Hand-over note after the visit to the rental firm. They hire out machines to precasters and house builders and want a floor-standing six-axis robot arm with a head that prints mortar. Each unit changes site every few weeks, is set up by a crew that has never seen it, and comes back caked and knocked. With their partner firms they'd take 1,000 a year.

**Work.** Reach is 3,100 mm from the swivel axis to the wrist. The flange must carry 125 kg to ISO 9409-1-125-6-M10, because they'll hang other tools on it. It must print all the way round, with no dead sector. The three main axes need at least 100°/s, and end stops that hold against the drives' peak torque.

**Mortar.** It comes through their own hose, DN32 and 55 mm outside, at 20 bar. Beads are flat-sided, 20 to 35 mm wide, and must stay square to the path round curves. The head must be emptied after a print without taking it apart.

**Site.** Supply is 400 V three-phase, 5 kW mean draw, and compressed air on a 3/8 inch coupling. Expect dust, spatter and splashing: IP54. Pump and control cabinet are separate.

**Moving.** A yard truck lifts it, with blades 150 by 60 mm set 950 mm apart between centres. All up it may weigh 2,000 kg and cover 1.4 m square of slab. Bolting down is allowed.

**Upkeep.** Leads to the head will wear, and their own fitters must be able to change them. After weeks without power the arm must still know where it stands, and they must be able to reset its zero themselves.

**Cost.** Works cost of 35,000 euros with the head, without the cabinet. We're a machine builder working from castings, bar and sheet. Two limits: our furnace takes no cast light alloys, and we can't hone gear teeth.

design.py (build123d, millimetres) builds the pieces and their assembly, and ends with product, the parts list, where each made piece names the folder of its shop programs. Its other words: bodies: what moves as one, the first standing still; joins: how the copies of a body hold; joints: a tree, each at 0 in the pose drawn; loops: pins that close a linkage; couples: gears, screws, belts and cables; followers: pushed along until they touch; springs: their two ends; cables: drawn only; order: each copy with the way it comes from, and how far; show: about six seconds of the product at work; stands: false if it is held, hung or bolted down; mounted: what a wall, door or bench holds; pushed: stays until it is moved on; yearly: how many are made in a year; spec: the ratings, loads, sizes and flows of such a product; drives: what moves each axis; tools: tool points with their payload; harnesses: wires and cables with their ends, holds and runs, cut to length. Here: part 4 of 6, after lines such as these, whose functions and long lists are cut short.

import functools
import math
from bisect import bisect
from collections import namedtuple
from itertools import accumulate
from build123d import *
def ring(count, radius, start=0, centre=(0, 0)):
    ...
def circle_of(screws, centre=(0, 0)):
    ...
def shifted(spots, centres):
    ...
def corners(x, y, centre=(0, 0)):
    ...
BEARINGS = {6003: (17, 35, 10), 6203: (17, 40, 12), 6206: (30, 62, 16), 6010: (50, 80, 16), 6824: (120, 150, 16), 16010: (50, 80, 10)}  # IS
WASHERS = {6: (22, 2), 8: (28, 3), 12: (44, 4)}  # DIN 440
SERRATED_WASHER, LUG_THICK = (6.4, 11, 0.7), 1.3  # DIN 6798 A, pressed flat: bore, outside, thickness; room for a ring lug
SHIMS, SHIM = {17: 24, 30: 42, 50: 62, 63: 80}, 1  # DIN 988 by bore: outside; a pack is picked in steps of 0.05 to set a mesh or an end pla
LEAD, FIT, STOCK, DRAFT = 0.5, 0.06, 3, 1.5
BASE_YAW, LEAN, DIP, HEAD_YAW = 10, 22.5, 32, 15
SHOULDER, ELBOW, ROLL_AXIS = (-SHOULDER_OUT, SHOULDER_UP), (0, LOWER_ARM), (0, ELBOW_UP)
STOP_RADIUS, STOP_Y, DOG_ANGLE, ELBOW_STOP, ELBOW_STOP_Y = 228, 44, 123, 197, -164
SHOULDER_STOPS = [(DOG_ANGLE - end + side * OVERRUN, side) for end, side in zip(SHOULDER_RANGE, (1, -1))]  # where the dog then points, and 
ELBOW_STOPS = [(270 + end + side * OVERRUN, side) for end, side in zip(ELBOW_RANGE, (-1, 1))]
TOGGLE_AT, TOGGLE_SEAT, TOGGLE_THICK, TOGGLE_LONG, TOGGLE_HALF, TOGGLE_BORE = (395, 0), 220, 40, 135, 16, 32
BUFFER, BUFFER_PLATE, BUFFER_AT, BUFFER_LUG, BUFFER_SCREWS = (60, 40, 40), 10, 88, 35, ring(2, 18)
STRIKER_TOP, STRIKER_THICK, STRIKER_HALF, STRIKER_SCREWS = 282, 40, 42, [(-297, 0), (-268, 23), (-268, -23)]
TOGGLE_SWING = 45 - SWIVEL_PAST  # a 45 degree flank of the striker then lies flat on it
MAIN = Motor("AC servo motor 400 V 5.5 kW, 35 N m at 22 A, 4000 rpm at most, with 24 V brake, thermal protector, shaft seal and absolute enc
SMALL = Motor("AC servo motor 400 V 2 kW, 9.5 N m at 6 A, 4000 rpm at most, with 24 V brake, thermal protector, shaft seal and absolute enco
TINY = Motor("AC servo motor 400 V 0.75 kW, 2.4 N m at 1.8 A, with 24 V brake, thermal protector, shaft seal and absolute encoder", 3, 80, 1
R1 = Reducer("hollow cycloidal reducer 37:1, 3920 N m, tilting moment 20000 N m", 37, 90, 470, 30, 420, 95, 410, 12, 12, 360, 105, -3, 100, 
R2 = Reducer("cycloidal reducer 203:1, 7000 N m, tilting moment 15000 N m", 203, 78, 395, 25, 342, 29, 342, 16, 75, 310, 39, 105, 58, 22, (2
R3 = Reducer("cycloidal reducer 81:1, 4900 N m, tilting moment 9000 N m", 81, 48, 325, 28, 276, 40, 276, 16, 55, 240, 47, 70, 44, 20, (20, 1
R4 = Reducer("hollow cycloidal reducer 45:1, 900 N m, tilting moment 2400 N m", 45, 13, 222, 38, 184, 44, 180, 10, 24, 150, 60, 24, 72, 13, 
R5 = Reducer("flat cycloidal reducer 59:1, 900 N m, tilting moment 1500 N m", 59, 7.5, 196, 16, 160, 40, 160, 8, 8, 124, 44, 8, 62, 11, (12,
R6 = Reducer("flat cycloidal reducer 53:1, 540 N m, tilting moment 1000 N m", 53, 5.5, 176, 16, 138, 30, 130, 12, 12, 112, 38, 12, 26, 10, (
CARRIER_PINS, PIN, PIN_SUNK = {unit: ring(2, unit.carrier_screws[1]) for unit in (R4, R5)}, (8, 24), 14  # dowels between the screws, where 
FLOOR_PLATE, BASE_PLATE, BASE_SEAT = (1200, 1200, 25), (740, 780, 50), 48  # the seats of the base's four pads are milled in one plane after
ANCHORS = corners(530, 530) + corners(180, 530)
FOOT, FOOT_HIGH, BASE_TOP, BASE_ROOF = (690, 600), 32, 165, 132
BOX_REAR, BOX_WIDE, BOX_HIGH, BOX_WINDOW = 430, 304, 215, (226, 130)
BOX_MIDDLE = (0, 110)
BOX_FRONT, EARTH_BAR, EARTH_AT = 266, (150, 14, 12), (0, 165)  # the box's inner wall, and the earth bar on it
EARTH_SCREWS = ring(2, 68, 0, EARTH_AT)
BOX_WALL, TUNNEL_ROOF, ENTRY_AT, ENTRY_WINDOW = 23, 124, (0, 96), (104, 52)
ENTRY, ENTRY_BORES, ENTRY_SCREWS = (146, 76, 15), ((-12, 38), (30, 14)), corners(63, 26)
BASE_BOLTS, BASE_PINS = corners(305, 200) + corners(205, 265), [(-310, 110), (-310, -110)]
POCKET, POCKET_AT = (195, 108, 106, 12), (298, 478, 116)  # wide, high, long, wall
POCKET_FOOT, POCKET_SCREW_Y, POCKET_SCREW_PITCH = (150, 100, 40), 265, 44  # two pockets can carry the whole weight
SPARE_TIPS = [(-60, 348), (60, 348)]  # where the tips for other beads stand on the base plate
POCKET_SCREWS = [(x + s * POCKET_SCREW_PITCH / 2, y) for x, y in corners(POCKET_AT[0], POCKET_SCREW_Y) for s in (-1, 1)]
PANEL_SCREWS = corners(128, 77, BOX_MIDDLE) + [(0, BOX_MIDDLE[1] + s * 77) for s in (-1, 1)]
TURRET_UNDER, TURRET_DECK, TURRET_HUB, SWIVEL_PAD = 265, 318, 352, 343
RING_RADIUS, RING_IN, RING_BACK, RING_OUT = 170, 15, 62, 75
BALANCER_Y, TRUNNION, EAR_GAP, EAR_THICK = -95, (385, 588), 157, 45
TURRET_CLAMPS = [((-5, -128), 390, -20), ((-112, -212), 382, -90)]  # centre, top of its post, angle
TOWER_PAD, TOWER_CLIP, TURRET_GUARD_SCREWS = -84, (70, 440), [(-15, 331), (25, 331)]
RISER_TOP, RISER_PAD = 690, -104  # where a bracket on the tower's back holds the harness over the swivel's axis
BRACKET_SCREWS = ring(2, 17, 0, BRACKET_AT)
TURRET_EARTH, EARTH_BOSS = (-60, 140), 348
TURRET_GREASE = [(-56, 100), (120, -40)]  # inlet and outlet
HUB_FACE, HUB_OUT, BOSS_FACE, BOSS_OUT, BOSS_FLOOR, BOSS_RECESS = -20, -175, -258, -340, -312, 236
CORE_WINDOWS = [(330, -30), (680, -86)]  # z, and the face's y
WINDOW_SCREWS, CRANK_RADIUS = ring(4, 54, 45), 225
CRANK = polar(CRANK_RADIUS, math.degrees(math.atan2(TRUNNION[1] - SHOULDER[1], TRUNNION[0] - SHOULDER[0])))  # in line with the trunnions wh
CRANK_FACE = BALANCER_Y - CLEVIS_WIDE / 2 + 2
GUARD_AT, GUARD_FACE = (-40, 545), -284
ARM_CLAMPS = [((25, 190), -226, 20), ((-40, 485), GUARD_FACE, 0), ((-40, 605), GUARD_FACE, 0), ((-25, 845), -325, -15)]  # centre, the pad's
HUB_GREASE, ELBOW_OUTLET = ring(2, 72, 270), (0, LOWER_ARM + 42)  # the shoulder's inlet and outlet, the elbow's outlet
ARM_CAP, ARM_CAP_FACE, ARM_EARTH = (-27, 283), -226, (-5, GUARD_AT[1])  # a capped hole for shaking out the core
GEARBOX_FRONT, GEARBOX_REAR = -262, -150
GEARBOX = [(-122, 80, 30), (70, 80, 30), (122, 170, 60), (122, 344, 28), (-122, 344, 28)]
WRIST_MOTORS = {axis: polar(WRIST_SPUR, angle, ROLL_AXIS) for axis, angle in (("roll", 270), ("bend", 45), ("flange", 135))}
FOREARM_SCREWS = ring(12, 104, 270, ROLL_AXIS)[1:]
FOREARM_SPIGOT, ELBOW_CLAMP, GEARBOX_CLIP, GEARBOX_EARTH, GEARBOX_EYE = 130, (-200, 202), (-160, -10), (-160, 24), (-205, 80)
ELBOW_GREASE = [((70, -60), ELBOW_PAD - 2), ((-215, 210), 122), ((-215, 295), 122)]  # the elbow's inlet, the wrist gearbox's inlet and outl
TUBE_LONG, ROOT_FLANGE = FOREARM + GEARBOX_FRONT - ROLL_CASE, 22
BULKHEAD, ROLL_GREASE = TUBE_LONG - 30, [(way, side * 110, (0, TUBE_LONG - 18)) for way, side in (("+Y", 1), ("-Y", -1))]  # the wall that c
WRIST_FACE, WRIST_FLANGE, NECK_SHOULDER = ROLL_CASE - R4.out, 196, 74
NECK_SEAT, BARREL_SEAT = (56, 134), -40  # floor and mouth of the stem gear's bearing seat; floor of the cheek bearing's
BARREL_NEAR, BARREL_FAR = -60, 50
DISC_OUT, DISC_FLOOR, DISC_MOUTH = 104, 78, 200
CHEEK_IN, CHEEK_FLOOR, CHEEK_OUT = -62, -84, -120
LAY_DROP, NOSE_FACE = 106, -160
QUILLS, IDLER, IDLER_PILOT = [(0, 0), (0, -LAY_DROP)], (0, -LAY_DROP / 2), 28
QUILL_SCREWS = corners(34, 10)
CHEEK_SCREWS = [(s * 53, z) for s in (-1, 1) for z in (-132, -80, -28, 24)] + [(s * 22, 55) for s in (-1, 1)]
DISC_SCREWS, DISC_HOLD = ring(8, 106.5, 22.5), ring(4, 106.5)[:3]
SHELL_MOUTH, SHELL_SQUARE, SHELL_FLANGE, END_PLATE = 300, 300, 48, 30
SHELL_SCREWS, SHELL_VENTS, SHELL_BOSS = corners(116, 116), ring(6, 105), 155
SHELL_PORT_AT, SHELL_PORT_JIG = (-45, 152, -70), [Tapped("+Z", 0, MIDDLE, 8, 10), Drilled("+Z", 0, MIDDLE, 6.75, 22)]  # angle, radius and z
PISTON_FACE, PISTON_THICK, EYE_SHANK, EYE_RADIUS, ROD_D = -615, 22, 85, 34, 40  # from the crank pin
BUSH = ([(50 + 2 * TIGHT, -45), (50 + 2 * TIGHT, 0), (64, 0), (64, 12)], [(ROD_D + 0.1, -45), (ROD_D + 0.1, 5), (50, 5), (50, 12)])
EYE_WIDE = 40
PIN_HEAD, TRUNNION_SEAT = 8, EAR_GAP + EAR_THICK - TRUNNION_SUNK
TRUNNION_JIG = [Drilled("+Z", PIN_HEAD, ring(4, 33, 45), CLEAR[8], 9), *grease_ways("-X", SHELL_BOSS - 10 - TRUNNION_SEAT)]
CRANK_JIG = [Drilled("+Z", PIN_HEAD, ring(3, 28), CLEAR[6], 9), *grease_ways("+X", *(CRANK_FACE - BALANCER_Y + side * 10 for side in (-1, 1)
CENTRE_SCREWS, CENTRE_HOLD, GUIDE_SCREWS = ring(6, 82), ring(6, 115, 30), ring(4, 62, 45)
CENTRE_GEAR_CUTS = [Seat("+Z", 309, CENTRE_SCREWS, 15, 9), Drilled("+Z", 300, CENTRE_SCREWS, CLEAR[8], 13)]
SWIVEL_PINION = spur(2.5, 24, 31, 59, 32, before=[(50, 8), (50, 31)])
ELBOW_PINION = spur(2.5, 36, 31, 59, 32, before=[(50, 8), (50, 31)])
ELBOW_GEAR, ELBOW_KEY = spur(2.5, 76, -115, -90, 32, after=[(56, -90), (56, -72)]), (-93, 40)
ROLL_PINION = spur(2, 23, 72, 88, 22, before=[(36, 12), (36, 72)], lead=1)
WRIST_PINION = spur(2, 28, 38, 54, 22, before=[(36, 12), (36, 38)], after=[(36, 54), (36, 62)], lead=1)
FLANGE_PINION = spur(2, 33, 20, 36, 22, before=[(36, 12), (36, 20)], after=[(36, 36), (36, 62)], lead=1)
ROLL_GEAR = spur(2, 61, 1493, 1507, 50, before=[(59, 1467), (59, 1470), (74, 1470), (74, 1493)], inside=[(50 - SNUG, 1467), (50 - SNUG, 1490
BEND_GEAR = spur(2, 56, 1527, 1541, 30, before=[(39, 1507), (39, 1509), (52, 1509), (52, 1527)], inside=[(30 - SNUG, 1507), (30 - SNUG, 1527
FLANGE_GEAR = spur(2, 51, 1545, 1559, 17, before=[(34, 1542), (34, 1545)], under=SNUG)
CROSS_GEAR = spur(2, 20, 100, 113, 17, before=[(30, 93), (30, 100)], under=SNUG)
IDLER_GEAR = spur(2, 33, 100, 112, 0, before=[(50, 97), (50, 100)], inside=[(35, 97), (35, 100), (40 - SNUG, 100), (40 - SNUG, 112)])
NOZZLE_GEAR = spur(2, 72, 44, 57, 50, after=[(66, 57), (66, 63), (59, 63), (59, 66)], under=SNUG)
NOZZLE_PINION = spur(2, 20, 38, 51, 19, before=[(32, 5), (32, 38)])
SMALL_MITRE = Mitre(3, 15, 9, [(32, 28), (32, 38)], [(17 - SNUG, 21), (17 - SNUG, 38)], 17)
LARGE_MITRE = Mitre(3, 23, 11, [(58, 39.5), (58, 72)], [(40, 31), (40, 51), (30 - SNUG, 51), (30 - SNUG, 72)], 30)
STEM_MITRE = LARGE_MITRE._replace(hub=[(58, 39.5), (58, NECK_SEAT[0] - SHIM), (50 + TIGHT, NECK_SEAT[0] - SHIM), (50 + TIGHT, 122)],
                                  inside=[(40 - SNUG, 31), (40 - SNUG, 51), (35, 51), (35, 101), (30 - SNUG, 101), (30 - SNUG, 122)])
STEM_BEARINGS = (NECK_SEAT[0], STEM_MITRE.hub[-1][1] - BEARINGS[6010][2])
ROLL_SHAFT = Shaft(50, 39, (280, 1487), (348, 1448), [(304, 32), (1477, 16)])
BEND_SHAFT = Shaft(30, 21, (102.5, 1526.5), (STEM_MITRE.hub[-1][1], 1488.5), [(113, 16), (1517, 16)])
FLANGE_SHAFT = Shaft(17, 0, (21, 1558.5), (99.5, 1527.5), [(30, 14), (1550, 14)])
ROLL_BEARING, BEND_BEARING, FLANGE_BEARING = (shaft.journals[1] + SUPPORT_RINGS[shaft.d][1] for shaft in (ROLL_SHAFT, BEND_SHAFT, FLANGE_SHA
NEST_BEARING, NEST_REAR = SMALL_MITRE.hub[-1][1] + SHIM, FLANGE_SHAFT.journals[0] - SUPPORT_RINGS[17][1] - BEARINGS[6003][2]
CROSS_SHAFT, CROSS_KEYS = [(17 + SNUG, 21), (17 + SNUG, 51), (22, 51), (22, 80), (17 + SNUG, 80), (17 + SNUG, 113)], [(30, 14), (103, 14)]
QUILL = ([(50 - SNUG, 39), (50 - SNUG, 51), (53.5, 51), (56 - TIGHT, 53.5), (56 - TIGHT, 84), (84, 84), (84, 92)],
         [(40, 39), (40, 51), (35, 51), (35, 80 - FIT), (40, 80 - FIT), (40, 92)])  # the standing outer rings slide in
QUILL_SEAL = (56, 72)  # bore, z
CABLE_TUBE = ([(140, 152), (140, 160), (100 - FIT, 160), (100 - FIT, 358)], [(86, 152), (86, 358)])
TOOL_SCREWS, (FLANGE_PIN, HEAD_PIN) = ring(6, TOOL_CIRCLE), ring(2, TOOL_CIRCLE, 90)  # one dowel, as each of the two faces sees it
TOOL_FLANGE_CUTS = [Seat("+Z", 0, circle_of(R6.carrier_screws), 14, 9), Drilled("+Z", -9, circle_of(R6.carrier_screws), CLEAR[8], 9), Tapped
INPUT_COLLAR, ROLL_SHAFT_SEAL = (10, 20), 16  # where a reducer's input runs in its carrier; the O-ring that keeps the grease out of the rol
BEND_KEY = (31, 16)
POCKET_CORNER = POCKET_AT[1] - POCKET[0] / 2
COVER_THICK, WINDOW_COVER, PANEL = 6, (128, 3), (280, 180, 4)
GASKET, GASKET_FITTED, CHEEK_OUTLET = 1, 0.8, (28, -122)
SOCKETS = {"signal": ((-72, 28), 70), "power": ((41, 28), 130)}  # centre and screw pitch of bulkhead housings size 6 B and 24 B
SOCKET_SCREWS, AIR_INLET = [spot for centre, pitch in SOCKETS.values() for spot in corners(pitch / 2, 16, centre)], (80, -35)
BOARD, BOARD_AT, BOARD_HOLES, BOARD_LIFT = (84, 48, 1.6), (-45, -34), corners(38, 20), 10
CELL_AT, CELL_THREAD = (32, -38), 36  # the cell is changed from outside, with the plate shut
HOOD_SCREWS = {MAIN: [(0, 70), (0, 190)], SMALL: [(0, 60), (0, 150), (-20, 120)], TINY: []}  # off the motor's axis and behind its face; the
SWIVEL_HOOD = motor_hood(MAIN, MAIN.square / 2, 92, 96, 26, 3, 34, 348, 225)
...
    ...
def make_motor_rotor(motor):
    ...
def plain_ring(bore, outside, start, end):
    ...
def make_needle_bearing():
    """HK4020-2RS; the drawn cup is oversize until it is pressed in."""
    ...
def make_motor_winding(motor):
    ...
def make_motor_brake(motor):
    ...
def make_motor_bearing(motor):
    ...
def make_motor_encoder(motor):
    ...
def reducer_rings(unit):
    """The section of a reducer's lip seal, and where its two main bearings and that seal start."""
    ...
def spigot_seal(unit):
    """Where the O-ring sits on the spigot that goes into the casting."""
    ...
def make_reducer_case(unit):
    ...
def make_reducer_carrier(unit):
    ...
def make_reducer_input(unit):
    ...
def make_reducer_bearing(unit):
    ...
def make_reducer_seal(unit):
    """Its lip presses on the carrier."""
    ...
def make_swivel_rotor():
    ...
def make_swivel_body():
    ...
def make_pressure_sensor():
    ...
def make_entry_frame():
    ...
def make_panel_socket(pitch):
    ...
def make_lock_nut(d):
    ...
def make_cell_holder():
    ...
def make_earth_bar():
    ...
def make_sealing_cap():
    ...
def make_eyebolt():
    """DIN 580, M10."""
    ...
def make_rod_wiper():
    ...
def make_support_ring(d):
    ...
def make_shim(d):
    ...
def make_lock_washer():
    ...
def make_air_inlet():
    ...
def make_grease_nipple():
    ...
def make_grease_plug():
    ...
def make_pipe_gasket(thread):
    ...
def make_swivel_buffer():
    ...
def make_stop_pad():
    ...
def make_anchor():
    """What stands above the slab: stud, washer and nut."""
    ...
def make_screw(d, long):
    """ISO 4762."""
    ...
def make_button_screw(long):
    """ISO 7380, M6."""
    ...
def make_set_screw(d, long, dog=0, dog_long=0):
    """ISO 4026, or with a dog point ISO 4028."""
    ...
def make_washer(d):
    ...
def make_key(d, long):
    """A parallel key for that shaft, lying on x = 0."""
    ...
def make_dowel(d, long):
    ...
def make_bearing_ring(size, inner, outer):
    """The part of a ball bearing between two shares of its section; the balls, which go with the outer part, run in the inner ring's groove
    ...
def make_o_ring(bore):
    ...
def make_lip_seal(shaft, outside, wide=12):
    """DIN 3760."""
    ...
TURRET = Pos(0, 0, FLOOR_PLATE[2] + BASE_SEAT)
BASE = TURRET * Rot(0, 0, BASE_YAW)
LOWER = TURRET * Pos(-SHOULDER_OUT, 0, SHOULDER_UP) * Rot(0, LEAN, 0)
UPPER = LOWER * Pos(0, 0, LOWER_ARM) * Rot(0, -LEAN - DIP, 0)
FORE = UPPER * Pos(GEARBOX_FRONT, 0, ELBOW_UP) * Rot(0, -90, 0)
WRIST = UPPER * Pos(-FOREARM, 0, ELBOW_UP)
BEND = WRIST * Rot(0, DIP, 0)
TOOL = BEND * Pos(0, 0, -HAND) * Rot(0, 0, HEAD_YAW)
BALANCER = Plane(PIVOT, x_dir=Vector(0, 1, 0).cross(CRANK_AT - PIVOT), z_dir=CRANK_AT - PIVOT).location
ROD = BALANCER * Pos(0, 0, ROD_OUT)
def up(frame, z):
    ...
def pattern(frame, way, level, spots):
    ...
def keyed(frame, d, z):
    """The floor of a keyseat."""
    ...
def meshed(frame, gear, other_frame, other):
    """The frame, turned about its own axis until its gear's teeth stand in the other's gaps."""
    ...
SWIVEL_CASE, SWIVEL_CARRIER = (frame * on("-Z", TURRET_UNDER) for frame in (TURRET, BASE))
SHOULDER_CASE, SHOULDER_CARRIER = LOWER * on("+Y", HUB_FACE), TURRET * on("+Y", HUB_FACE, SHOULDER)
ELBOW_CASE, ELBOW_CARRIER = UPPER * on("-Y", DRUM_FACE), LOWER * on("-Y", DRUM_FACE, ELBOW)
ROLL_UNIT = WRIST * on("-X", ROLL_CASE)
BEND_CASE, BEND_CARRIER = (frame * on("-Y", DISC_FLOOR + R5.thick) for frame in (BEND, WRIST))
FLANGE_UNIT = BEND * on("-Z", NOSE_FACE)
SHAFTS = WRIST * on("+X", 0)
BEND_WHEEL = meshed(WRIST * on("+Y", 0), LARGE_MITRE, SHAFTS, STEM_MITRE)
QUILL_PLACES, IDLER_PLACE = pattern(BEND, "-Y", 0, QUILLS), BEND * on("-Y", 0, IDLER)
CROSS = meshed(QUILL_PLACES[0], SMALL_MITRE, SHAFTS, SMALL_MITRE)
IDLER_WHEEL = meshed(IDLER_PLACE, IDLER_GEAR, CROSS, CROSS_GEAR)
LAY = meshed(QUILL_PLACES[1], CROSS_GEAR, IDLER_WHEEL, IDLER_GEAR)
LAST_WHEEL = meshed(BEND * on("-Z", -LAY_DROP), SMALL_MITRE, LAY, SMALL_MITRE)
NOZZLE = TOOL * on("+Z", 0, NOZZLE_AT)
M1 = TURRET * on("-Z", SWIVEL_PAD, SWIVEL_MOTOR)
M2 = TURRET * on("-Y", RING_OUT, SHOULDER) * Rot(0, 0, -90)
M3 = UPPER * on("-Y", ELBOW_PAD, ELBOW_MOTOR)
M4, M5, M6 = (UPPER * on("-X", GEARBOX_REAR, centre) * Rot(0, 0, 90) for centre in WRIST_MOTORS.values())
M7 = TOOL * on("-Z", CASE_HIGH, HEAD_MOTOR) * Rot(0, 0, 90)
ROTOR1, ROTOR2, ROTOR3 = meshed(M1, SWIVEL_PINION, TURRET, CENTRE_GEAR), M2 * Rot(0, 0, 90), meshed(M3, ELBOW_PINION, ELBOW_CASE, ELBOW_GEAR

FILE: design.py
ROTOR4, ROTOR5, ROTOR6 = meshed(M4, ROLL_PINION, SHAFTS, ROLL_GEAR), meshed(M5, WRIST_PINION, SHAFTS, BEND_GEAR), meshed(M6, FLANGE_PINION, SHAFTS, FLANGE_GEAR)
ROTOR7 = meshed(M7, NOZZLE_PINION, NOZZLE, NOZZLE_GEAR)
FLIP = Rot(180, 0, 0)
SPARE_PLACES = pattern(BASE, "+Z", BASE_PLATE[2] - BASE_SEAT + NOZZLE_TIP[0][-1][1] - OUTLET.level, SPARE_TIPS)  # the spare tips' outlets, which face up
# Fittings
SHOULDER_PADS, ELBOW_PADS = stop_places(SHOULDER_STOPS, STOP_RADIUS, STOP_Y, SHOULDER), stop_places(ELBOW_STOPS, ELBOW_STOP, ELBOW_STOP_Y)
STOP_PADS = [TURRET * pad for pad in SHOULDER_PADS] + [UPPER * pad for pad in ELBOW_PADS]
DISC_COVER, CHEEK_COVER = BEND * on("+Y", DISC_OUT + GASKET_FITTED), BEND * on("-Y", CHEEK_OUT - GASKET_FITTED)
TOGGLE_PLACE = BASE * on("+Z", TOGGLE_SEAT, TOGGLE_AT)
BUFFER_SEATS = [Pos(*TOGGLE_AT, TOGGLE_SEAT + TOGGLE_THICK / 2) * Rot(0, 0, 180 + side * TOGGLE_SWING) * on(way, side * (TOGGLE_HALF + BUFFER[2]), (BUFFER_AT, 0)) for way, side in (("-Y", 1), ("+Y", -1))]
SHELL_PORT = Rot(0, 0, SHELL_PORT_AT[0]) * on("+X", SHELL_PORT_AT[1], (0, SHELL_PORT_AT[2]))
DECK_PLACES, RAIL_PLACE = [UPPER * Pos(x, 0, DECK_Z) for x in DECK_X], up(UPPER, DECK_Z + DECK[2])
BONDS = {"turret": TURRET * on("+Z", EARTH_BOSS, TURRET_EARTH) * Rot(0, 0, 90), "arm": LOWER * on("-Y", GUARD_FACE, ARM_EARTH) * Rot(0, 0, 90), "elbow": UPPER * on("-Z", GEARBOX[0][1], GEARBOX_EARTH), "head": TOOL * on("+Z", 0, HEAD_EARTH) * Rot(0, 0, -90),
         "rail": RAIL_PLACE * on("+Z", RAIL[2], RAIL_EARTHS[0]), "loop": RAIL_PLACE * on("+Z", RAIL[2], RAIL_EARTHS[1]) * Rot(0, 0, 180)}  # earth lugs; the lead leaves along x
SOCKET_PLATE, ENTRY_PLACE = BASE * on("+X", BOX_REAR + GASKET_FITTED, BOX_MIDDLE), BASE * on("+X", BOX_FRONT - STOCK, ENTRY_AT)
BOARD_PLACE = SOCKET_PLATE * on("-Z", PANEL[2] - BOARD_LIFT, BOARD_AT)
HOODS = [M1 * FLIP, M2 * FLIP, UPPER * on("+X", GEARBOX_REAR, (0, WRIST_MOTORS["bend"][1])) * Rot(0, 0, -90)]
POSTS = [deck * Pos(0, POST_Y, DECK[2]) for deck in DECK_PLACES]
CLAMPS = [*[TURRET * on("+Z", top, centre) * Rot(0, 0, angle) for centre, top, angle in TURRET_CLAMPS],
          *[LOWER * on("-Y", face, centre) * Rot(0, 0, angle) for centre, face, angle in ARM_CLAMPS], UPPER * on("-X", GEARBOX_FRONT, ELBOW_CLAMP) * Rot(0, 0, -90)]
HOLDER_PLACE, RISER_CLIP_PLACE = TURRET * on("-Y", HOLDER[2] / 2, (HOLDER_X, RISER_TOP)), TURRET * on("+X", RISER_PAD + BRACKET.thick, RISER_CLIP) * Rot(0, 0, -90)
TOWER_CLIP_PLACE, GEARBOX_CLIP_PLACE = TURRET * on("+X", TOWER_PAD, TOWER_CLIP), UPPER * on("-Z", GEARBOX[0][1], GEARBOX_CLIP)
HOOD_CLIP_PLACE = HOODS[0] * on("+Y", MAIN.square / 2 + SWIVEL_HOOD.thick, HOOD_SCREWS[MAIN][0])
CABLE_CLIPS = pattern(RAIL_PLACE, "+Z", RAIL[2], RAIL_JIG[3].spots) + pattern(TOOL, "+Z", 0, BEAM_CLIPS[:2])
HOSE_CLIPS = pattern(RAIL_PLACE, "+Z", RAIL[1], RAIL_JIG[2].spots) + pattern(TOOL, "+Z", 0, BEAM_CLIPS[2:])


if __name__ == "__main__":
    assembly = Compound(children=[
        # Plates and base
        Rot(0, 0, BASE_YAW) * make_floor_plate(),  # Floor plate-1
        *[place * make_anchor() for place in pattern(BASE, "+Z", -BASE_SEAT, ANCHORS)],  # Anchor
        up(BASE, -BASE_SEAT) * make_base_plate(),  # Base plate-1
        *[place * make_dowel(20, 50) for place in pattern(BASE, "+Z", -28, BASE_PINS)],  # Base dowel
        BASE * make_base(),  # Base-1
        *[place * make_screw(20, 60) for place in pattern(BASE, "+Z", FOOT_HIGH - 4, BASE_BOLTS)],  # Screw M20x60
        *[place * make_pocket_foot() for place in [BASE * Pos(x, y, FOOT_HIGH) * Rot(0, 0, 180 * (y > 0)) for x, y in corners(POCKET_AT[0], POCKET_CORNER)]],  # Pocket foot
        *[place * make_fork_pocket() for place in pattern(BASE, "+Z", POCKET_AT[2], corners(*POCKET_AT[:2]))],  # Fork pocket
        *[place * make_screw(16, 60) for place in pattern(BASE, "+Z", FOOT_HIGH + POCKET_FOOT[2], POCKET_SCREWS)],  # Screw M16x60
        up(SOCKET_PLATE, -(GASKET + GASKET_FITTED) / 2) * make_panel_gasket(),  # Panel gasket-1
        SOCKET_PLATE * make_socket_plate(),  # Socket plate-1
        *[place * make_button_screw(12) for place in pattern(BASE, "+X", BOX_REAR + GASKET_FITTED + PANEL[2], PANEL_SCREWS)],  # Button screw M6x12
        SOCKET_PLATE * on("+Z", PANEL[2], SOCKETS["signal"][0]) * make_panel_socket(SOCKETS["signal"][1]),  # Signal socket-1
        SOCKET_PLATE * on("+Z", PANEL[2], SOCKETS["power"][0]) * make_panel_socket(SOCKETS["power"][1]),  # Power socket-1
        *[place * make_lock_washer() for place in pattern(BASE, "+X", BOX_FRONT, EARTH_SCREWS) + list(BONDS.values())],  # Earth lock washer
        BASE * on("+X", BOX_FRONT + SERRATED_WASHER[2], EARTH_AT) * make_earth_bar(),  # Earth bar-1
        *[place * make_screw(6, 12) for place in pattern(BASE, "+X", BOX_FRONT + SERRATED_WASHER[2] + 3, EARTH_SCREWS) + pattern(TURRET, "+X", RISER_PAD + BRACKET.thick, BRACKET_SCREWS)],  # Screw M6x12
        *[place * make_screw(6, 10) for place in [up(bond, SERRATED_WASHER[2] + LUG_THICK) for bond in BONDS.values()]],  # Screw M6x10
        ENTRY_PLACE * make_entry_frame(),  # Entry frame-1
        *[place * make_screw(6, 25) for place in pattern(ENTRY_PLACE, "+Z", ENTRY[2], ENTRY_SCREWS)],  # Screw M6x25
        TOGGLE_PLACE * make_stop_toggle(),  # Stop toggle-1
        TOGGLE_PLACE * make_toggle_pin(),  # Toggle pin-1
        *[BASE * seat * make_swivel_buffer() for seat in BUFFER_SEATS],  # Swivel buffer
        *[place * make_screw(8, 45) for seat in BUFFER_SEATS for place in pattern(BASE * seat, "-Z", -BUFFER_LUG, BUFFER_SCREWS)],  # Screw M8x45
        *[place * make_screw(4, 8) for place in pattern(SOCKET_PLATE, "+Z", PANEL[2] + 4, SOCKET_SCREWS)],  # Screw M4x8
        SOCKET_PLATE * on("+Z", PANEL[2], AIR_INLET) * make_air_inlet(),  # Air inlet-1
        SOCKET_PLATE * on("-Z", 0, AIR_INLET) * make_lock_nut(20),  # Air inlet nut-1
        SOCKET_PLATE * on("+Z", PANEL[2], CELL_AT) * make_cell_holder(),  # Cell holder-1
        SOCKET_PLATE * on("-Z", 0, CELL_AT) * make_lock_nut(CELL_THREAD),  # Holder nut-1
        *[place * plain_ring(3, 4.2, 0, BOARD_LIFT) for place in pattern(SOCKET_PLATE, "-Z", PANEL[2], shifted(BOARD_HOLES, [BOARD_AT]))],  # Standoff
        BOARD_PLACE * make_battery_board(),  # Battery board-1
        *[place * make_screw(3, 6) for place in pattern(BOARD_PLACE, "+Z", BOARD[2], BOARD_HOLES)],  # Screw M3x6
        # Axis 1
        SWIVEL_CASE * make_reducer_case(R1),  # Swivel reducer case-1
        SWIVEL_CARRIER * make_reducer_carrier(R1),  # Swivel reducer carrier-1
        SWIVEL_CASE * make_reducer_input(R1),  # Swivel reducer input-1
        *[place * make_reducer_bearing(R1) for place in [up(SWIVEL_CASE, z) for z in reducer_rings(R1)[1][:2]]],  # Swivel reducer bearing
        up(SWIVEL_CASE, reducer_rings(R1)[1][2]) * make_reducer_seal(R1),  # Swivel reducer seal-1
        up(SWIVEL_CASE, spigot_seal(R1)) * make_o_ring(407),  # O-ring 407-1
        up(SWIVEL_CARRIER, R1.out - 0.6) * make_o_ring(104),  # O-ring 104-1
        *[place * make_screw(16, 50) for place in pattern(BASE, "-Z", BASE_ROOF, circle_of(R1.carrier_screws))],  # Screw M16x50
        *[place * make_screw(12, 50) for place in pattern(SWIVEL_CASE, "+Z", R1.thick, circle_of(R1.case_screws))],  # Screw M12x50
        BASE * make_cable_tube(),  # Cable tube-1
        *[place * make_tube_mouth() for place in [BASE * on(way, z) for way, (_, z) in zip(("-Z", "+Z"), CABLE_TUBE[1])]],  # Tube mouth
        *[place * make_screw(6, 20) for place in pattern(BASE, "-Z", CABLE_TUBE[0][0][1], GUIDE_SCREWS)],  # Screw M6x20
        TURRET * make_centre_gear(),  # Centre gear-1
        *[place * make_screw(8, 25) for place in pattern(TURRET, "+Z", CENTRE_GEAR_CUTS[1].level, CENTRE_SCREWS)],  # Screw M8x25
        up(TURRET, 316) * make_bearing_ring(6824, 0, 0.32),  # Bearing 6824 inner ring-1
        up(TURRET, 316) * make_bearing_ring(6824, 0.32, 1),  # Bearing 6824 outer ring-1
        TURRET * make_turret(),  # Turret-1
        up(TURRET, STRIKER_TOP - STRIKER_THICK) * make_striker(),  # Striker-1
        up(TURRET, TURRET_HUB - 12) * make_lip_seal(100, 120),  # Tube lip seal-1
        M1 * make_motor_housing(MAIN),  # Main motor housing-1
        M1 * make_motor_winding(MAIN),  # Main motor stator-1
        ROTOR1 * make_motor_rotor(MAIN),  # Main motor rotor-1
        M1 * make_motor_brake(MAIN),  # Main motor brake-1
        M1 * make_motor_encoder(MAIN),  # Main motor encoder-1
        up(M1, -2.5) * make_motor_bearing(MAIN),  # Main motor bearing-1
        up(M1, 10 - MAIN.length) * make_motor_bearing(MAIN),  # Main motor bearing-2
        up(M1, -0.6) * make_o_ring(118),  # O-ring 118-1
        keyed(ROTOR1, 32, (MAIN.shoulder + MAIN.end) / 2) * make_key(32, 40),  # Key 10x40-1
        *[place * make_screw(12, 35) for place in pattern(M1, "-Z", -MAIN.flange, ring(4, MAIN.circle, 45))],  # Screw M12x35
        ROTOR1 * make_swivel_pinion(),  # Swivel pinion-1
        up(ROTOR1, SWIVEL_PINION.end) * make_washer(12),  # Washer 12-1
        up(ROTOR1, SWIVEL_PINION.end + WASHERS[12][1]) * make_screw(12, 30),  # Screw M12x30-1
        TURRET * on("+Z", 344, TURRET_GREASE[0]) * make_grease_nipple(),  # Grease nipple-1
        TURRET * on("+Z", 343, TURRET_GREASE[1]) * make_grease_plug(),  # Grease plug-1
        # Axis 2
        SHOULDER_CASE * make_reducer_case(R2),  # Shoulder reducer case-1
        SHOULDER_CARRIER * make_reducer_carrier(R2),  # Shoulder reducer carrier-1
        SHOULDER_CARRIER * make_reducer_input(R2),  # Shoulder reducer input-1
        *[place * make_reducer_bearing(R2) for place in [up(SHOULDER_CASE, z) for z in reducer_rings(R2)[1][:2]]],  # Shoulder reducer bearing
        up(SHOULDER_CASE, reducer_rings(R2)[1][2]) * make_reducer_seal(R2),  # Shoulder reducer seal-1
        up(SHOULDER_CASE, spigot_seal(R2)) * make_o_ring(339),  # O-ring 339-1
        up(SHOULDER_CARRIER, R2.out - 0.6) * make_o_ring(104),  # O-ring 104-2
        *[place * make_screw(12, 45) for place in pattern(SHOULDER_CASE, "+Z", R2.thick, circle_of(R2.case_screws))],  # Screw M12x45
        *[place * make_screw(16, 65) for place in pattern(TURRET, "+Y", RING_BACK, circle_of(R2.carrier_screws, SHOULDER))],  # Screw M16x65
        TURRET * on("+Y", RING_OUT - 21, SHOULDER) * make_lip_seal(55, 80),  # Input lip seal-1
        M2 * make_motor_housing(MAIN),  # Main motor housing-2
        M2 * make_motor_winding(MAIN),  # Main motor stator-2
        ROTOR2 * make_motor_rotor(MAIN),  # Main motor rotor-2
        M2 * make_motor_brake(MAIN),  # Main motor brake-2
        M2 * make_motor_encoder(MAIN),  # Main motor encoder-2
        up(M2, -2.5) * make_motor_bearing(MAIN),  # Main motor bearing-3
        up(M2, 10 - MAIN.length) * make_motor_bearing(MAIN),  # Main motor bearing-4
        up(M2, -0.6) * make_o_ring(118),  # O-ring 118-2
        keyed(ROTOR2, 32, (MAIN.shoulder + MAIN.end) / 2) * make_key(32, 40),  # Key 10x40-2
        *[place * make_screw(12, 35) for place in pattern(M2, "-Z", -MAIN.flange, ring(4, MAIN.circle, 45))],  # Screw M12x35
        LOWER * make_lower_arm(),  # Lower arm-1
        *[place * make_window_cover() for place in [LOWER * on("+Y", y, (0, z)) for z, y in CORE_WINDOWS]],  # Window cover
        *[place * make_button_screw(12) for place in [LOWER * on("+Y", y + WINDOW_COVER[1], centre) for z, y in CORE_WINDOWS for centre in shifted(WINDOW_SCREWS, [(0, z)])]],  # Button screw M6x12
        LOWER * on("-Y", -166, HUB_GREASE[0]) * make_grease_nipple(),  # Grease nipple-2
        *[place * make_grease_plug() for place in [LOWER * on("-Y", -165, HUB_GREASE[1]), LOWER * on("-Y", BOSS_FLOOR, ELBOW_OUTLET)]],  # Grease plug
        LOWER * on("-Y", ARM_CAP_FACE, ARM_CAP) * make_sealing_cap(),  # Sealing cap-1
        *[place * make_stop_pad() for place in STOP_PADS],  # Stop pad
        # Balancer
        BALANCER * make_balancer_shell(),  # Balancer shell-1
        up(BALANCER, SHELL_MOUTH) * make_end_plate(),  # End plate-1
        *[place * make_screw(16, 55) for place in pattern(BALANCER, "+Z", SHELL_MOUTH + END_PLATE, SHELL_SCREWS)],  # Screw M16x55
        up(BALANCER, SHELL_MOUTH + END_PLATE) * make_rod_bush(),  # Rod bush-1
        up(BALANCER, SHELL_MOUTH + END_PLATE + BUSH[1][1][1]) * make_rod_wiper(),  # Rod wiper-1
        up(ROD, PISTON_FACE) * make_outer_spring(),  # Outer spring-1
        up(ROD, PISTON_FACE) * make_middle_spring(),  # Middle spring-1
        up(ROD, PISTON_FACE) * make_inner_spring(),  # Inner spring-1
        up(ROD, PISTON_FACE) * make_spring_plate(),  # Spring plate-1
        ROD * make_balancer_rod(),  # Balancer rod-1
        up(ROD, PISTON_FACE - 1) * FLIP * make_screw(20, 45),  # Screw M20x45-1
        up(ROD, 35 - EYE_SHANK) * plain_ring(0, 20, -70, 0),  # Rod stud-1
        ROD * on("-Y", EYE_WIDE / 2) * make_rod_eye(),  # Rod eye-1
        BALANCER * on("+Y", SHELL_BOSS - 20) * make_needle_bearing(),  # Needle bearing-1
        BALANCER * on("-Y", 20 - SHELL_BOSS) * make_needle_bearing(),  # Needle bearing-2
        ROD * on("+Y", 0) * make_needle_bearing(),  # Needle bearing-3
        ROD * on("-Y", 0) * make_needle_bearing(),  # Needle bearing-4
        TURRET * on("-Y", BALANCER_Y - TRUNNION_SEAT, TRUNNION) * make_trunnion_pin(),  # Trunnion pin-1
        *[place * make_screw(8, 20) for place in pattern(TURRET, "-Y", BALANCER_Y - TRUNNION_SEAT - PIN_HEAD, shifted(TRUNNION_JIG[0].spots, [TRUNNION]))],  # Screw M8x20
        TURRET * on("+Y", BALANCER_Y + TRUNNION_SEAT, TRUNNION) * make_trunnion_pin(),  # Trunnion pin-2
        *[place * make_screw(8, 20) for place in pattern(TURRET, "+Y", BALANCER_Y + TRUNNION_SEAT + PIN_HEAD, shifted(TRUNNION_JIG[0].spots, [TRUNNION]))],  # Screw M8x20
        LOWER * on("-Y", CRANK_FACE, CRANK) * make_crank_pin(),  # Crank pin-1
        *[place * make_screw(6, 16) for place in pattern(LOWER, "-Y", CRANK_FACE - PIN_HEAD, shifted(CRANK_JIG[0].spots, [CRANK]))],  # Screw M6x16
        # Axis 3
        ELBOW_CASE * make_reducer_case(R3),  # Elbow reducer case-1
        ELBOW_CARRIER * make_reducer_carrier(R3),  # Elbow reducer carrier-1
        ELBOW_CASE * make_reducer_input(R3),  # Elbow reducer input-1
        *[place * make_reducer_bearing(R3) for place in [up(ELBOW_CASE, z) for z in reducer_rings(R3)[1][:2]]],  # Elbow reducer bearing
        up(ELBOW_CASE, reducer_rings(R3)[1][2]) * make_reducer_seal(R3),  # Elbow reducer seal-1
        up(ELBOW_CASE, spigot_seal(R3)) * make_o_ring(273),  # O-ring 273-1
        up(ELBOW_CARRIER, R3.out - 0.6) * make_o_ring(170),  # O-ring 170-1
        *[place * make_screw(12, 50) for place in pattern(ELBOW_CASE, "+Z", R3.thick, circle_of(R3.case_screws))],  # Screw M12x50
        *[place * make_screw(16, 70) for place in pattern(LOWER, "-Y", BOSS_FLOOR, circle_of(R3.carrier_screws, ELBOW))],  # Screw M16x70
        keyed(ELBOW_CASE, 32, ELBOW_KEY[0]) * make_key(32, ELBOW_KEY[1]),  # Key 10x40-3
        ELBOW_CASE * make_elbow_gear(),  # Elbow gear-1
        up(ELBOW_CASE * FLIP, -ELBOW_GEAR.start) * make_washer(12),  # Washer 12-2
        up(ELBOW_CASE * FLIP, -ELBOW_GEAR.start + WASHERS[12][1]) * make_screw(12, 30),  # Screw M12x30-2
        UPPER * make_elbow_housing(),  # Elbow housing-1
        UPPER * on("+Z", GEARBOX[-1][1], GEARBOX_EYE) * make_eyebolt(),  # Eyebolt-1
        *[place * make_grease_nipple() for place in [UPPER * on("+Y", face, centre) for centre, face in ELBOW_GREASE[:2]]],  # Grease nipple
        UPPER * on("+Y", *ELBOW_GREASE[2][::-1]) * make_grease_plug(),  # Grease plug-4
        M3 * make_motor_housing(MAIN),  # Main motor housing-3
        M3 * make_motor_winding(MAIN),  # Main motor stator-3
        ROTOR3 * make_motor_rotor(MAIN),  # Main motor rotor-3
        M3 * make_motor_brake(MAIN),  # Main motor brake-3
        M3 * make_motor_encoder(MAIN),  # Main motor encoder-3
        up(M3, -2.5) * make_motor_bearing(MAIN),  # Main motor bearing-5
        up(M3, 10 - MAIN.length) * make_motor_bearing(MAIN),  # Main motor bearing-6
        up(M3, -0.6) * make_o_ring(118),  # O-ring 118-3
        keyed(ROTOR3, 32, (MAIN.shoulder + MAIN.end) / 2) * make_key(32, 40),  # Key 10x40-4
        *[place * make_screw(12, 35) for place in pattern(M3, "-Z", -MAIN.flange, ring(4, MAIN.circle, 45))],  # Screw M12x35
        ROTOR3 * make_elbow_pinion(),  # Elbow pinion-1
        up(ROTOR3, ELBOW_PINION.end) * make_washer(12),  # Washer 12-3
        up(ROTOR3, ELBOW_PINION.end + WASHERS[12][1]) * make_screw(12, 30),  # Screw M12x30-3
        # Wrist motors and drive shafts
        M4 * make_motor_housing(SMALL),  # Wrist motor housing-1
        M4 * make_motor_winding(SMALL),  # Wrist motor stator-1
        ROTOR4 * make_motor_rotor(SMALL),  # Wrist motor rotor-1
        M4 * make_motor_brake(SMALL),  # Wrist motor brake-1
        M4 * make_motor_encoder(SMALL),  # Wrist motor encoder-1
        up(M4, -2.5) * make_motor_bearing(SMALL),  # Wrist motor bearing-1
        up(M4, 10 - SMALL.length) * make_motor_bearing(SMALL),  # Wrist motor bearing-2
        up(M4, -0.6) * make_o_ring(99),  # O-ring 99-1
        keyed(ROTOR4, 22, (SMALL.shoulder + SMALL.end) / 2) * make_key(22, 36),  # Key 6x36-1
        *[place * make_screw(8, 25) for place in pattern(M4, "-Z", -SMALL.flange, ring(4, SMALL.circle, 45))],  # Screw M8x25
        ROTOR4 * make_roll_pinion(),  # Roll pinion-1
        up(ROTOR4, ROLL_PINION.end) * make_washer(8),  # Washer 8-1
        up(ROTOR4, ROLL_PINION.end + WASHERS[8][1]) * make_screw(8, 50),  # Screw M8x50-1
        M5 * make_motor_housing(SMALL),  # Wrist motor housing-2
        M5 * make_motor_winding(SMALL),  # Wrist motor stator-2
        ROTOR5 * make_motor_rotor(SMALL),  # Wrist motor rotor-2
        M5 * make_motor_brake(SMALL),  # Wrist motor brake-2
        M5 * make_motor_encoder(SMALL),  # Wrist motor encoder-2
        up(M5, -2.5) * make_motor_bearing(SMALL),  # Wrist motor bearing-3
        up(M5, 10 - SMALL.length) * make_motor_bearing(SMALL),  # Wrist motor bearing-4
        up(M5, -0.6) * make_o_ring(99),  # O-ring 99-2
        keyed(ROTOR5, 22, (SMALL.shoulder + SMALL.end) / 2) * make_key(22, 36),  # Key 6x36-2
        *[place * make_screw(8, 25) for place in pattern(M5, "-Z", -SMALL.flange, ring(4, SMALL.circle, 45))],  # Screw M8x25
        ROTOR5 * make_wrist_pinion(),  # Wrist pinion-1
        up(ROTOR5, SMALL.end + 1) * make_washer(8),  # Washer 8-2
        up(ROTOR5, SMALL.end + 1 + WASHERS[8][1]) * make_screw(8, 25),  # Screw M8x25-15
        M6 * make_motor_housing(SMALL),  # Wrist motor housing-3
        M6 * make_motor_winding(SMALL),  # Wrist motor stator-3
        ROTOR6 * make_motor_rotor(SMALL),  # Wrist motor rotor-3
        M6 * make_motor_brake(SMALL),  # Wrist motor brake-3
        M6 * make_motor_encoder(SMALL),  # Wrist motor encoder-3
        up(M6, -2.5) * make_motor_bearing(SMALL),  # Wrist motor bearing-5
        up(M6, 10 - SMALL.length) * make_motor_bearing(SMALL),  # Wrist motor bearing-6
        up(M6, -0.6) * make_o_ring(99),  # O-ring 99-3
        keyed(ROTOR6, 22, (SMALL.shoulder + SMALL.end) / 2) * make_key(22, 36),  # Key 6x36-3
        *[place * make_screw(8, 25) for place in pattern(M6, "-Z", -SMALL.flange, ring(4, SMALL.circle, 45))],  # Screw M8x25
        ROTOR6 * make_flange_pinion(),  # Flange pinion-1
        up(ROTOR6, SMALL.end + 1) * make_washer(8),  # Washer 8-3
        up(ROTOR6, SMALL.end + 1 + WASHERS[8][1]) * make_screw(8, 25),  # Screw M8x25-20
        FORE * make_forearm(),  # Forearm-1
        FORE * on("-Z", BULKHEAD) * make_lip_seal(70, 90),  # Roll lip seal-1
        *[place * make_screw(10, 40) for place in pattern(UPPER, "-X", GEARBOX_FRONT - ROOT_FLANGE, FOREARM_SCREWS)],  # Screw M10x40
        SHAFTS * make_roll_shaft(),  # Roll shaft-1
        SHAFTS * make_roll_gear(),  # Roll gear-1
        keyed(SHAFTS, 50, ROLL_SHAFT.keys[0][0]) * make_key(50, 32),  # Key 5x32-1
        keyed(SHAFTS, 50, ROLL_SHAFT.keys[1][0]) * make_key(50, 16),  # Key 5x16-1
        SHAFTS * make_bend_shaft(),  # Bend shaft-1
        SHAFTS * make_bend_gear(),  # Bend gear-1
        keyed(SHAFTS, 30, BEND_SHAFT.keys[0][0]) * make_key(30, 16),  # Key 5x16-2
        keyed(SHAFTS, 30, BEND_SHAFT.keys[1][0]) * make_key(30, 16),  # Key 5x16-3
        SHAFTS * make_flange_shaft(),  # Flange shaft-1

        SHAFTS * make_flange_gear(),  # Flange gear-1
        keyed(SHAFTS, 17, FLANGE_SHAFT.keys[0][0]) * make_key(17, 14),  # Key 5x14-1
        keyed(SHAFTS, 17, FLANGE_SHAFT.keys[1][0]) * make_key(17, 14),  # Key 5x14-2
        SHAFTS * make_bend_steady(),  # Bend steady-1
        SHAFTS * make_flange_steady(),  # Flange steady-1
        up(SHAFTS, ROLL_SHAFT.journals[1]) * make_support_ring(50),  # Support ring 50-1
        up(SHAFTS, BEND_SHAFT.journals[1]) * make_support_ring(30),  # Support ring 30-1
        *[place * make_support_ring(17) for place in [up(SHAFTS, NEST_REAR + BEARINGS[6003][2]), up(SHAFTS, FLANGE_SHAFT.journals[1])]],  # Support ring 17
        *[place * make_shim(17) for place in [up(frame, z) for frame, gear in ((SHAFTS, FLANGE_GEAR), (CROSS, CROSS_GEAR), (LAY, CROSS_GEAR)) for z in (SMALL_MITRE.hub[-1][1], gear.outside[0][1] - SHIM)]],  # Shim
        up(SHAFTS, ROLL_BEARING) * make_bearing_ring(6010, 0, 0.32),  # Bearing 6010 inner ring-1
        up(SHAFTS, ROLL_BEARING) * make_bearing_ring(6010, 0.32, 1),  # Bearing 6010 outer ring-1
        up(SHAFTS, BEND_BEARING) * make_bearing_ring(6206, 0, 0.32),  # Bearing 6206 inner ring-1
        up(SHAFTS, BEND_BEARING) * make_bearing_ring(6206, 0.32, 1),  # Bearing 6206 outer ring-1
        up(SHAFTS, FLANGE_BEARING) * make_bearing_ring(6203, 0, 0.32),  # Bearing 6203 inner ring-1
        up(SHAFTS, FLANGE_BEARING) * make_bearing_ring(6203, 0.32, 1),  # Bearing 6203 outer ring-1
        # Axis 4
        ROLL_UNIT * make_reducer_case(R4),  # Roll reducer case-1
        ROLL_UNIT * make_reducer_carrier(R4),  # Roll reducer carrier-1
        ROLL_UNIT * make_reducer_input(R4),  # Roll reducer input-1
        *[place * make_reducer_bearing(R4) for place in [up(ROLL_UNIT, z) for z in reducer_rings(R4)[1][:2]]],  # Roll reducer bearing
        up(ROLL_UNIT, reducer_rings(R4)[1][2]) * make_reducer_seal(R4),  # Roll reducer seal-1
        up(ROLL_UNIT, spigot_seal(R4)) * make_o_ring(177),  # O-ring 177-1
        up(ROLL_UNIT, ROLL_SHAFT_SEAL) * make_o_ring(50),  # O-ring 50-1
        *[place * make_dowel(*PIN) for place in pattern(WRIST, "+X", WRIST_FACE - PIN_SUNK, CARRIER_PINS[R4]) + pattern(WRIST, "+Y", BARREL_FAR - PIN_SUNK, CARRIER_PINS[R5]) + pattern(TOOL, "+Z", -PIN_SUNK, CASE_PINS)],  # Dowel 8x24
        up(ROLL_UNIT, R4.out - 0.6) * make_o_ring(104),  # O-ring 104-3
        *[place * make_screw(8, 55) for place in pattern(ROLL_UNIT, "+Z", R4.thick, circle_of(R4.case_screws))],  # Screw M8x55
        *[place * make_screw(8, 60) for place in pattern(WRIST, "-X", WRIST_FLANGE, circle_of(R4.carrier_screws))],  # Screw M8x60
        WRIST * make_wrist_body(),  # Wrist body-1
        SHAFTS * make_neck_sleeve(),  # Neck sleeve-1
        SHAFTS * make_stem_mitre_gear(),  # Stem mitre gear-1
        up(SHAFTS, STEM_BEARINGS[0] - SHIM) * make_shim(50),  # Shim 50-1
        *[up(SHAFTS, z) * make_bearing_ring(6010, 0, 0.32) for z in STEM_BEARINGS],  # Bearing 6010 inner ring
        *[up(SHAFTS, z) * make_bearing_ring(6010, 0.32, 1) for z in STEM_BEARINGS],  # Bearing 6010 outer ring
        SHAFTS * make_stem_spacer(),  # Stem spacer-1
        up(SHAFTS, STEM_MITRE.hub[-1][1]) * make_shim(63),  # Shim 63-1
        SHAFTS * make_small_mitre_gear(),  # Small mitre gear-1
        up(SHAFTS, NEST_BEARING) * make_bearing_ring(6203, 0, 0.32),  # Nest bearing inner ring-1
        up(SHAFTS, NEST_BEARING) * make_bearing_ring(6203, 0.32, 0.68),  # Nest bearing cage-1
        up(SHAFTS, NEST_BEARING) * make_bearing_ring(6203, 0.68, 1),  # Nest bearing outer ring-1
        SHAFTS * make_nest_spacer(),  # Nest spacer-1
        up(SHAFTS, NEST_REAR) * make_bearing_ring(6003, 0, 0.32),  # Bearing 6003 inner ring-1
        up(SHAFTS, NEST_REAR) * make_bearing_ring(6003, 0.32, 1),  # Bearing 6003 outer ring-1
        # Axis 5
        BEND_CASE * make_reducer_case(R5),  # Bend reducer case-1
        BEND_CARRIER * make_reducer_carrier(R5),  # Bend reducer carrier-1
        up(BEND_WHEEL, DISC_FLOOR + R5.thick) * FLIP * make_reducer_input(R5),  # Bend reducer input-1
        *[place * make_reducer_bearing(R5) for place in [up(BEND_CASE, z) for z in reducer_rings(R5)[1][:2]]],  # Bend reducer bearing
        up(BEND_CASE, reducer_rings(R5)[1][2]) * make_reducer_seal(R5),  # Bend reducer seal-1
        up(BEND_CASE, spigot_seal(R5)) * make_o_ring(157),  # O-ring 157-1
        up(BEND_CARRIER, R5.out - 0.6) * make_o_ring(114),  # O-ring 114-1
        keyed(BEND_WHEEL, 30, DISC_FLOOR + R5.thick - BEND_KEY[0]) * make_key(30, BEND_KEY[1]),  # Key 5x16-4
        up(BEND_WHEEL, LARGE_MITRE.hub[-1][1]) * make_shim(30),  # Shim 30-1
        BEND_WHEEL * make_large_mitre_gear(),  # Large mitre gear-1
        *[place * make_screw(8, 30) for place in pattern(BEND_CASE, "-Z", 0, circle_of(R5.case_screws))],  # Screw M8x30
        *[place * make_screw(8, 60) for place in pattern(BEND_CARRIER, "-Z", 9 - R5.tail, circle_of(R5.carrier_screws))],  # Screw M8x60
        BEND * make_bend_housing(),  # Bend housing-1
        BEND * on("+Y", DISC_OUT - (GASKET - GASKET_FITTED) / 2) * make_disc_gasket(),  # Disc gasket-1
        DISC_COVER * make_disc_cover(),  # Disc cover-1
        *[place * make_screw(5, 16) for place in pattern(DISC_COVER, "+Z", COVER_THICK, DISC_SCREWS)],  # Screw M5x16
        up(DISC_COVER, COVER_THICK) * make_grease_nipple(),  # Grease nipple-5
        # Axis 6
        QUILL_PLACES[0] * make_quill(),  # Quill-1
        CROSS * make_cross_shaft(),  # Cross shaft-1
        *[up(CROSS, z) * make_bearing_ring(6203, 0, 0.32) for _, z in QUILL[1][::4]],  # Bearing 6203 inner ring
        *[up(CROSS, z) * make_bearing_ring(6203, 0.32, 1) for _, z in QUILL[1][::4]],  # Bearing 6203 outer ring
        keyed(CROSS, 17, CROSS_KEYS[0][0]) * make_key(17, 14),  # Key 5x14-3
        keyed(CROSS, 17, CROSS_KEYS[1][0]) * make_key(17, 14),  # Key 5x14-4
        CROSS * make_small_mitre_gear(),  # Small mitre gear-2
        CROSS * make_cross_gear(),  # Cross gear-1
        QUILL_PLACES[1] * make_quill(),  # Quill-2
        LAY * make_cross_shaft(),  # Cross shaft-2
        *[up(LAY, z) * make_bearing_ring(6203, 0, 0.32) for _, z in QUILL[1][::4]],  # Bearing 6203 inner ring
        *[up(LAY, z) * make_bearing_ring(6203, 0.32, 1) for _, z in QUILL[1][::4]],  # Bearing 6203 outer ring
        keyed(LAY, 17, CROSS_KEYS[0][0]) * make_key(17, 14),  # Key 5x14-5
        keyed(LAY, 17, CROSS_KEYS[1][0]) * make_key(17, 14),  # Key 5x14-6
        LAY * make_small_mitre_gear(),  # Small mitre gear-3
        LAY * make_cross_gear(),  # Cross gear-2
        *[place * make_screw(6, 18) for place in pattern(BEND, "-Y", -QUILL[0][-1][1], shifted(QUILL_SCREWS, [*QUILLS, IDLER]))],  # Screw M6x18
        *[up(place, QUILL_SEAL[1]) * make_o_ring(53) for place in QUILL_PLACES],  # O-ring 53
        BEND * on("-Y", BARREL_SEAT) * make_bearing_ring(16010, 0, 0.32),  # Bearing 16010 inner ring-1
        WRIST * on("-Y", BARREL_SEAT) * make_bearing_ring(16010, 0.32, 1),  # Bearing 16010 outer ring-1
        WRIST * on("-Y", BARREL_NEAR + 8) * make_lip_seal(QUILL_SEAL[0], 80, 8),  # Cheek lip seal-1
        IDLER_PLACE * make_idler_stud(),  # Idler stud-1
        up(IDLER_PLACE, IDLER_GEAR.start) * make_bearing_ring(6203, 0, 0.32),  # Bearing 6203 inner ring-6
        up(IDLER_PLACE, IDLER_GEAR.start) * make_bearing_ring(6203, 0.32, 1),  # Bearing 6203 outer ring-6
        IDLER_WHEEL * make_idler_gear(),  # Idler gear-1
        up(IDLER_PLACE, IDLER_GEAR.end) * make_washer(6),  # Washer 6-1
        BEND * on("-Y", CHEEK_OUT + (GASKET - GASKET_FITTED) / 2) * make_cheek_gasket(),  # Cheek gasket-1
        CHEEK_COVER * make_cheek_cover(),  # Cheek cover-1
        *[place * make_screw(5, 16) for place in pattern(CHEEK_COVER, "+Z", COVER_THICK, CHEEK_SCREWS)],  # Screw M5x16
        CHEEK_COVER * on("+Z", COVER_THICK, CHEEK_OUTLET) * make_grease_plug(),  # Grease plug-5
        FLANGE_UNIT * make_reducer_case(R6),  # Flange reducer case-1
        FLANGE_UNIT * Rot(0, 0, -HEAD_YAW) * make_reducer_carrier(R6),  # Flange reducer carrier-1
        up(LAST_WHEEL, -NOSE_FACE - LAY_DROP) * make_reducer_input(R6),  # Flange reducer input-1
        *[place * make_reducer_bearing(R6) for place in [up(FLANGE_UNIT, z) for z in reducer_rings(R6)[1][:2]]],  # Flange reducer bearing
        up(FLANGE_UNIT, reducer_rings(R6)[1][2]) * make_reducer_seal(R6),  # Flange reducer seal-1
        up(FLANGE_UNIT, spigot_seal(R6)) * make_o_ring(127),  # O-ring 127-1
        keyed(LAST_WHEEL, 17, CROSS_KEYS[0][0]) * make_key(17, 14),  # Key 5x14-7
        up(LAST_WHEEL, SMALL_MITRE.hub[-1][1]) * make_shim(17),  # Shim-7
        LAST_WHEEL * make_small_mitre_gear(),  # Small mitre gear-4
        *[place * make_screw(8, 30) for place in pattern(FLANGE_UNIT, "+Z", R6.thick, circle_of(R6.case_screws))],  # Screw M8x30
        TOOL * FLIP * make_tool_flange(),  # Tool flange-1
        *[place * make_screw(8, 25) for place in pattern(TOOL * FLIP, "+Z", TOOL_FLANGE_CUTS[1].level, circle_of(R6.carrier_screws))],  # Screw M8x25
        # Print head
        TOOL * make_head_beam(),  # Head beam-1
        *[place * make_screw(10, 30) for place in pattern(TOOL, "-Z", -BEAM_THICK, TOOL_SCREWS)],  # Screw M10x30
        TOOL * on("+Z", -17, HEAD_PIN) * make_dowel(10, 24),  # Tool dowel-1
        TOOL * make_centring_ring(),  # Centring ring-1
        TOOL * make_head_case(),  # Head case-1
        up(TOOL, (GASKET_FITTED - GASKET) / 2) * make_case_gasket(),  # Case gasket-1
        *[TOOL * on("-Y", y) * make_head_side() for y in (-HEAD_WIDE / 2, HEAD_WIDE / 2 + COVER_THICK)],  # Head side
        *[place * make_screw(8, 35) for place in pattern(TOOL, "-Z", -BEAM_THICK, CASE_SCREWS)],  # Screw M8x35
        NOZZLE * make_nozzle_pipe(),  # Nozzle pipe-1
        NOZZLE * make_nozzle_tip(),  # Nozzle tip-1
        up(NOZZLE, TIP_SEAL[1]) * make_o_ring(42),  # O-ring 42-1
        *[NOZZLE * Rot(0, 0, angle) * on("+Y", DOG_FLOOR + DOG_SCREW[0], (0, TIP_LOCK)) * make_set_screw(8, *DOG_SCREW) for angle in (0, 180)],  # Dog screw M8x16
        *[NOZZLE * on(way, z) * make_lip_seal(*NOZZLE_SEAL) for way, z in (("+Z", CASE_HIGH - NOZZLE_SEAL[2]), ("-Z", LOWER_SEAL))],  # Nozzle lip seal
        keyed(NOZZLE, 50, NOZZLE_KEYS[0][0]) * make_key(50, 16),  # Key 5x16-5
        NOZZLE * make_nozzle_gear(),  # Nozzle gear-1
        up(NOZZLE, -BEARINGS[16010][2]) * make_bearing_ring(16010, 0, 0.32),  # Bearing 16010 inner ring-2
        up(NOZZLE, -BEARINGS[16010][2]) * make_bearing_ring(16010, 0.32, 1),  # Bearing 16010 outer ring-2
        up(NOZZLE, NOZZLE_GEAR.outside[-1][1]) * make_bearing_ring(6010, 0, 0.32),  # Bearing 6010 inner ring-4
        up(NOZZLE, NOZZLE_GEAR.outside[-1][1]) * make_bearing_ring(6010, 0.32, 1),  # Bearing 6010 outer ring-4
        M7 * make_motor_housing(TINY),  # Nozzle motor housing-1
        M7 * make_motor_winding(TINY),  # Nozzle motor stator-1
        ROTOR7 * make_motor_rotor(TINY),  # Nozzle motor rotor-1
        M7 * make_motor_brake(TINY),  # Nozzle motor brake-1
        M7 * make_motor_encoder(TINY),  # Nozzle motor encoder-1
        up(M7, -2.5) * make_motor_bearing(TINY),  # Nozzle motor bearing-1
        up(M7, 10 - TINY.length) * make_motor_bearing(TINY),  # Nozzle motor bearing-2
        up(M7, -0.6) * make_o_ring(74),  # O-ring 74-1
        keyed(ROTOR7, 19, (TINY.shoulder + TINY.end) / 2) * make_key(19, 25),  # Key 6x25-1
        *[place * make_screw(6, 20) for place in pattern(M7, "-Z", -TINY.flange, ring(4, TINY.circle, 45))],  # Screw M6x20
        ROTOR7 * make_nozzle_pinion(),  # Nozzle pinion-1
        up(ROTOR7, NOZZLE_PINION.end) * make_washer(6),  # Washer 6-2
        up(ROTOR7, NOZZLE_PINION.end + WASHERS[6][1]) * make_screw(6, 30),  # Screw M6x30-1
        NOZZLE * make_swivel_rotor(),  # Rotary union rotor-1
        *[NOZZLE * Rot(0, 0, angle) * on("+Y", UNION_THREAD / 2 + 10, (0, UNION_LOCK)) * make_set_screw(6, 10) for angle in (0, 180)],  # Set screw M6x10
        NOZZLE * make_swivel_body(),  # Rotary union body-1
        NOZZLE * make_inlet_pipe(),  # Inlet pipe-1
        NOZZLE * turned_piece(*COUPLING),  # Hose coupling-1
        up(NOZZLE, PIPE_GASKETS[0]) * make_pipe_gasket(UNION_THREAD),  # Union gasket-1
        *[up(NOZZLE, z) * make_pipe_gasket(NOZZLE_THREAD[0]) for z in PIPE_GASKETS[1:]],  # Pipe gasket
        NOZZLE * on("-X", SENSOR_FACE - 0.6, (0, SENSOR_AT)) * make_o_ring(14),  # O-ring 14-1
        NOZZLE * on("-X", SENSOR_FACE, (0, SENSOR_AT)) * make_pressure_sensor(),  # Pressure sensor-1
        NOZZLE * on("+Y", PORTS["+Y"] + 0.6, (0, SENSOR_AT)) * make_o_ring(14),  # O-ring 14-2
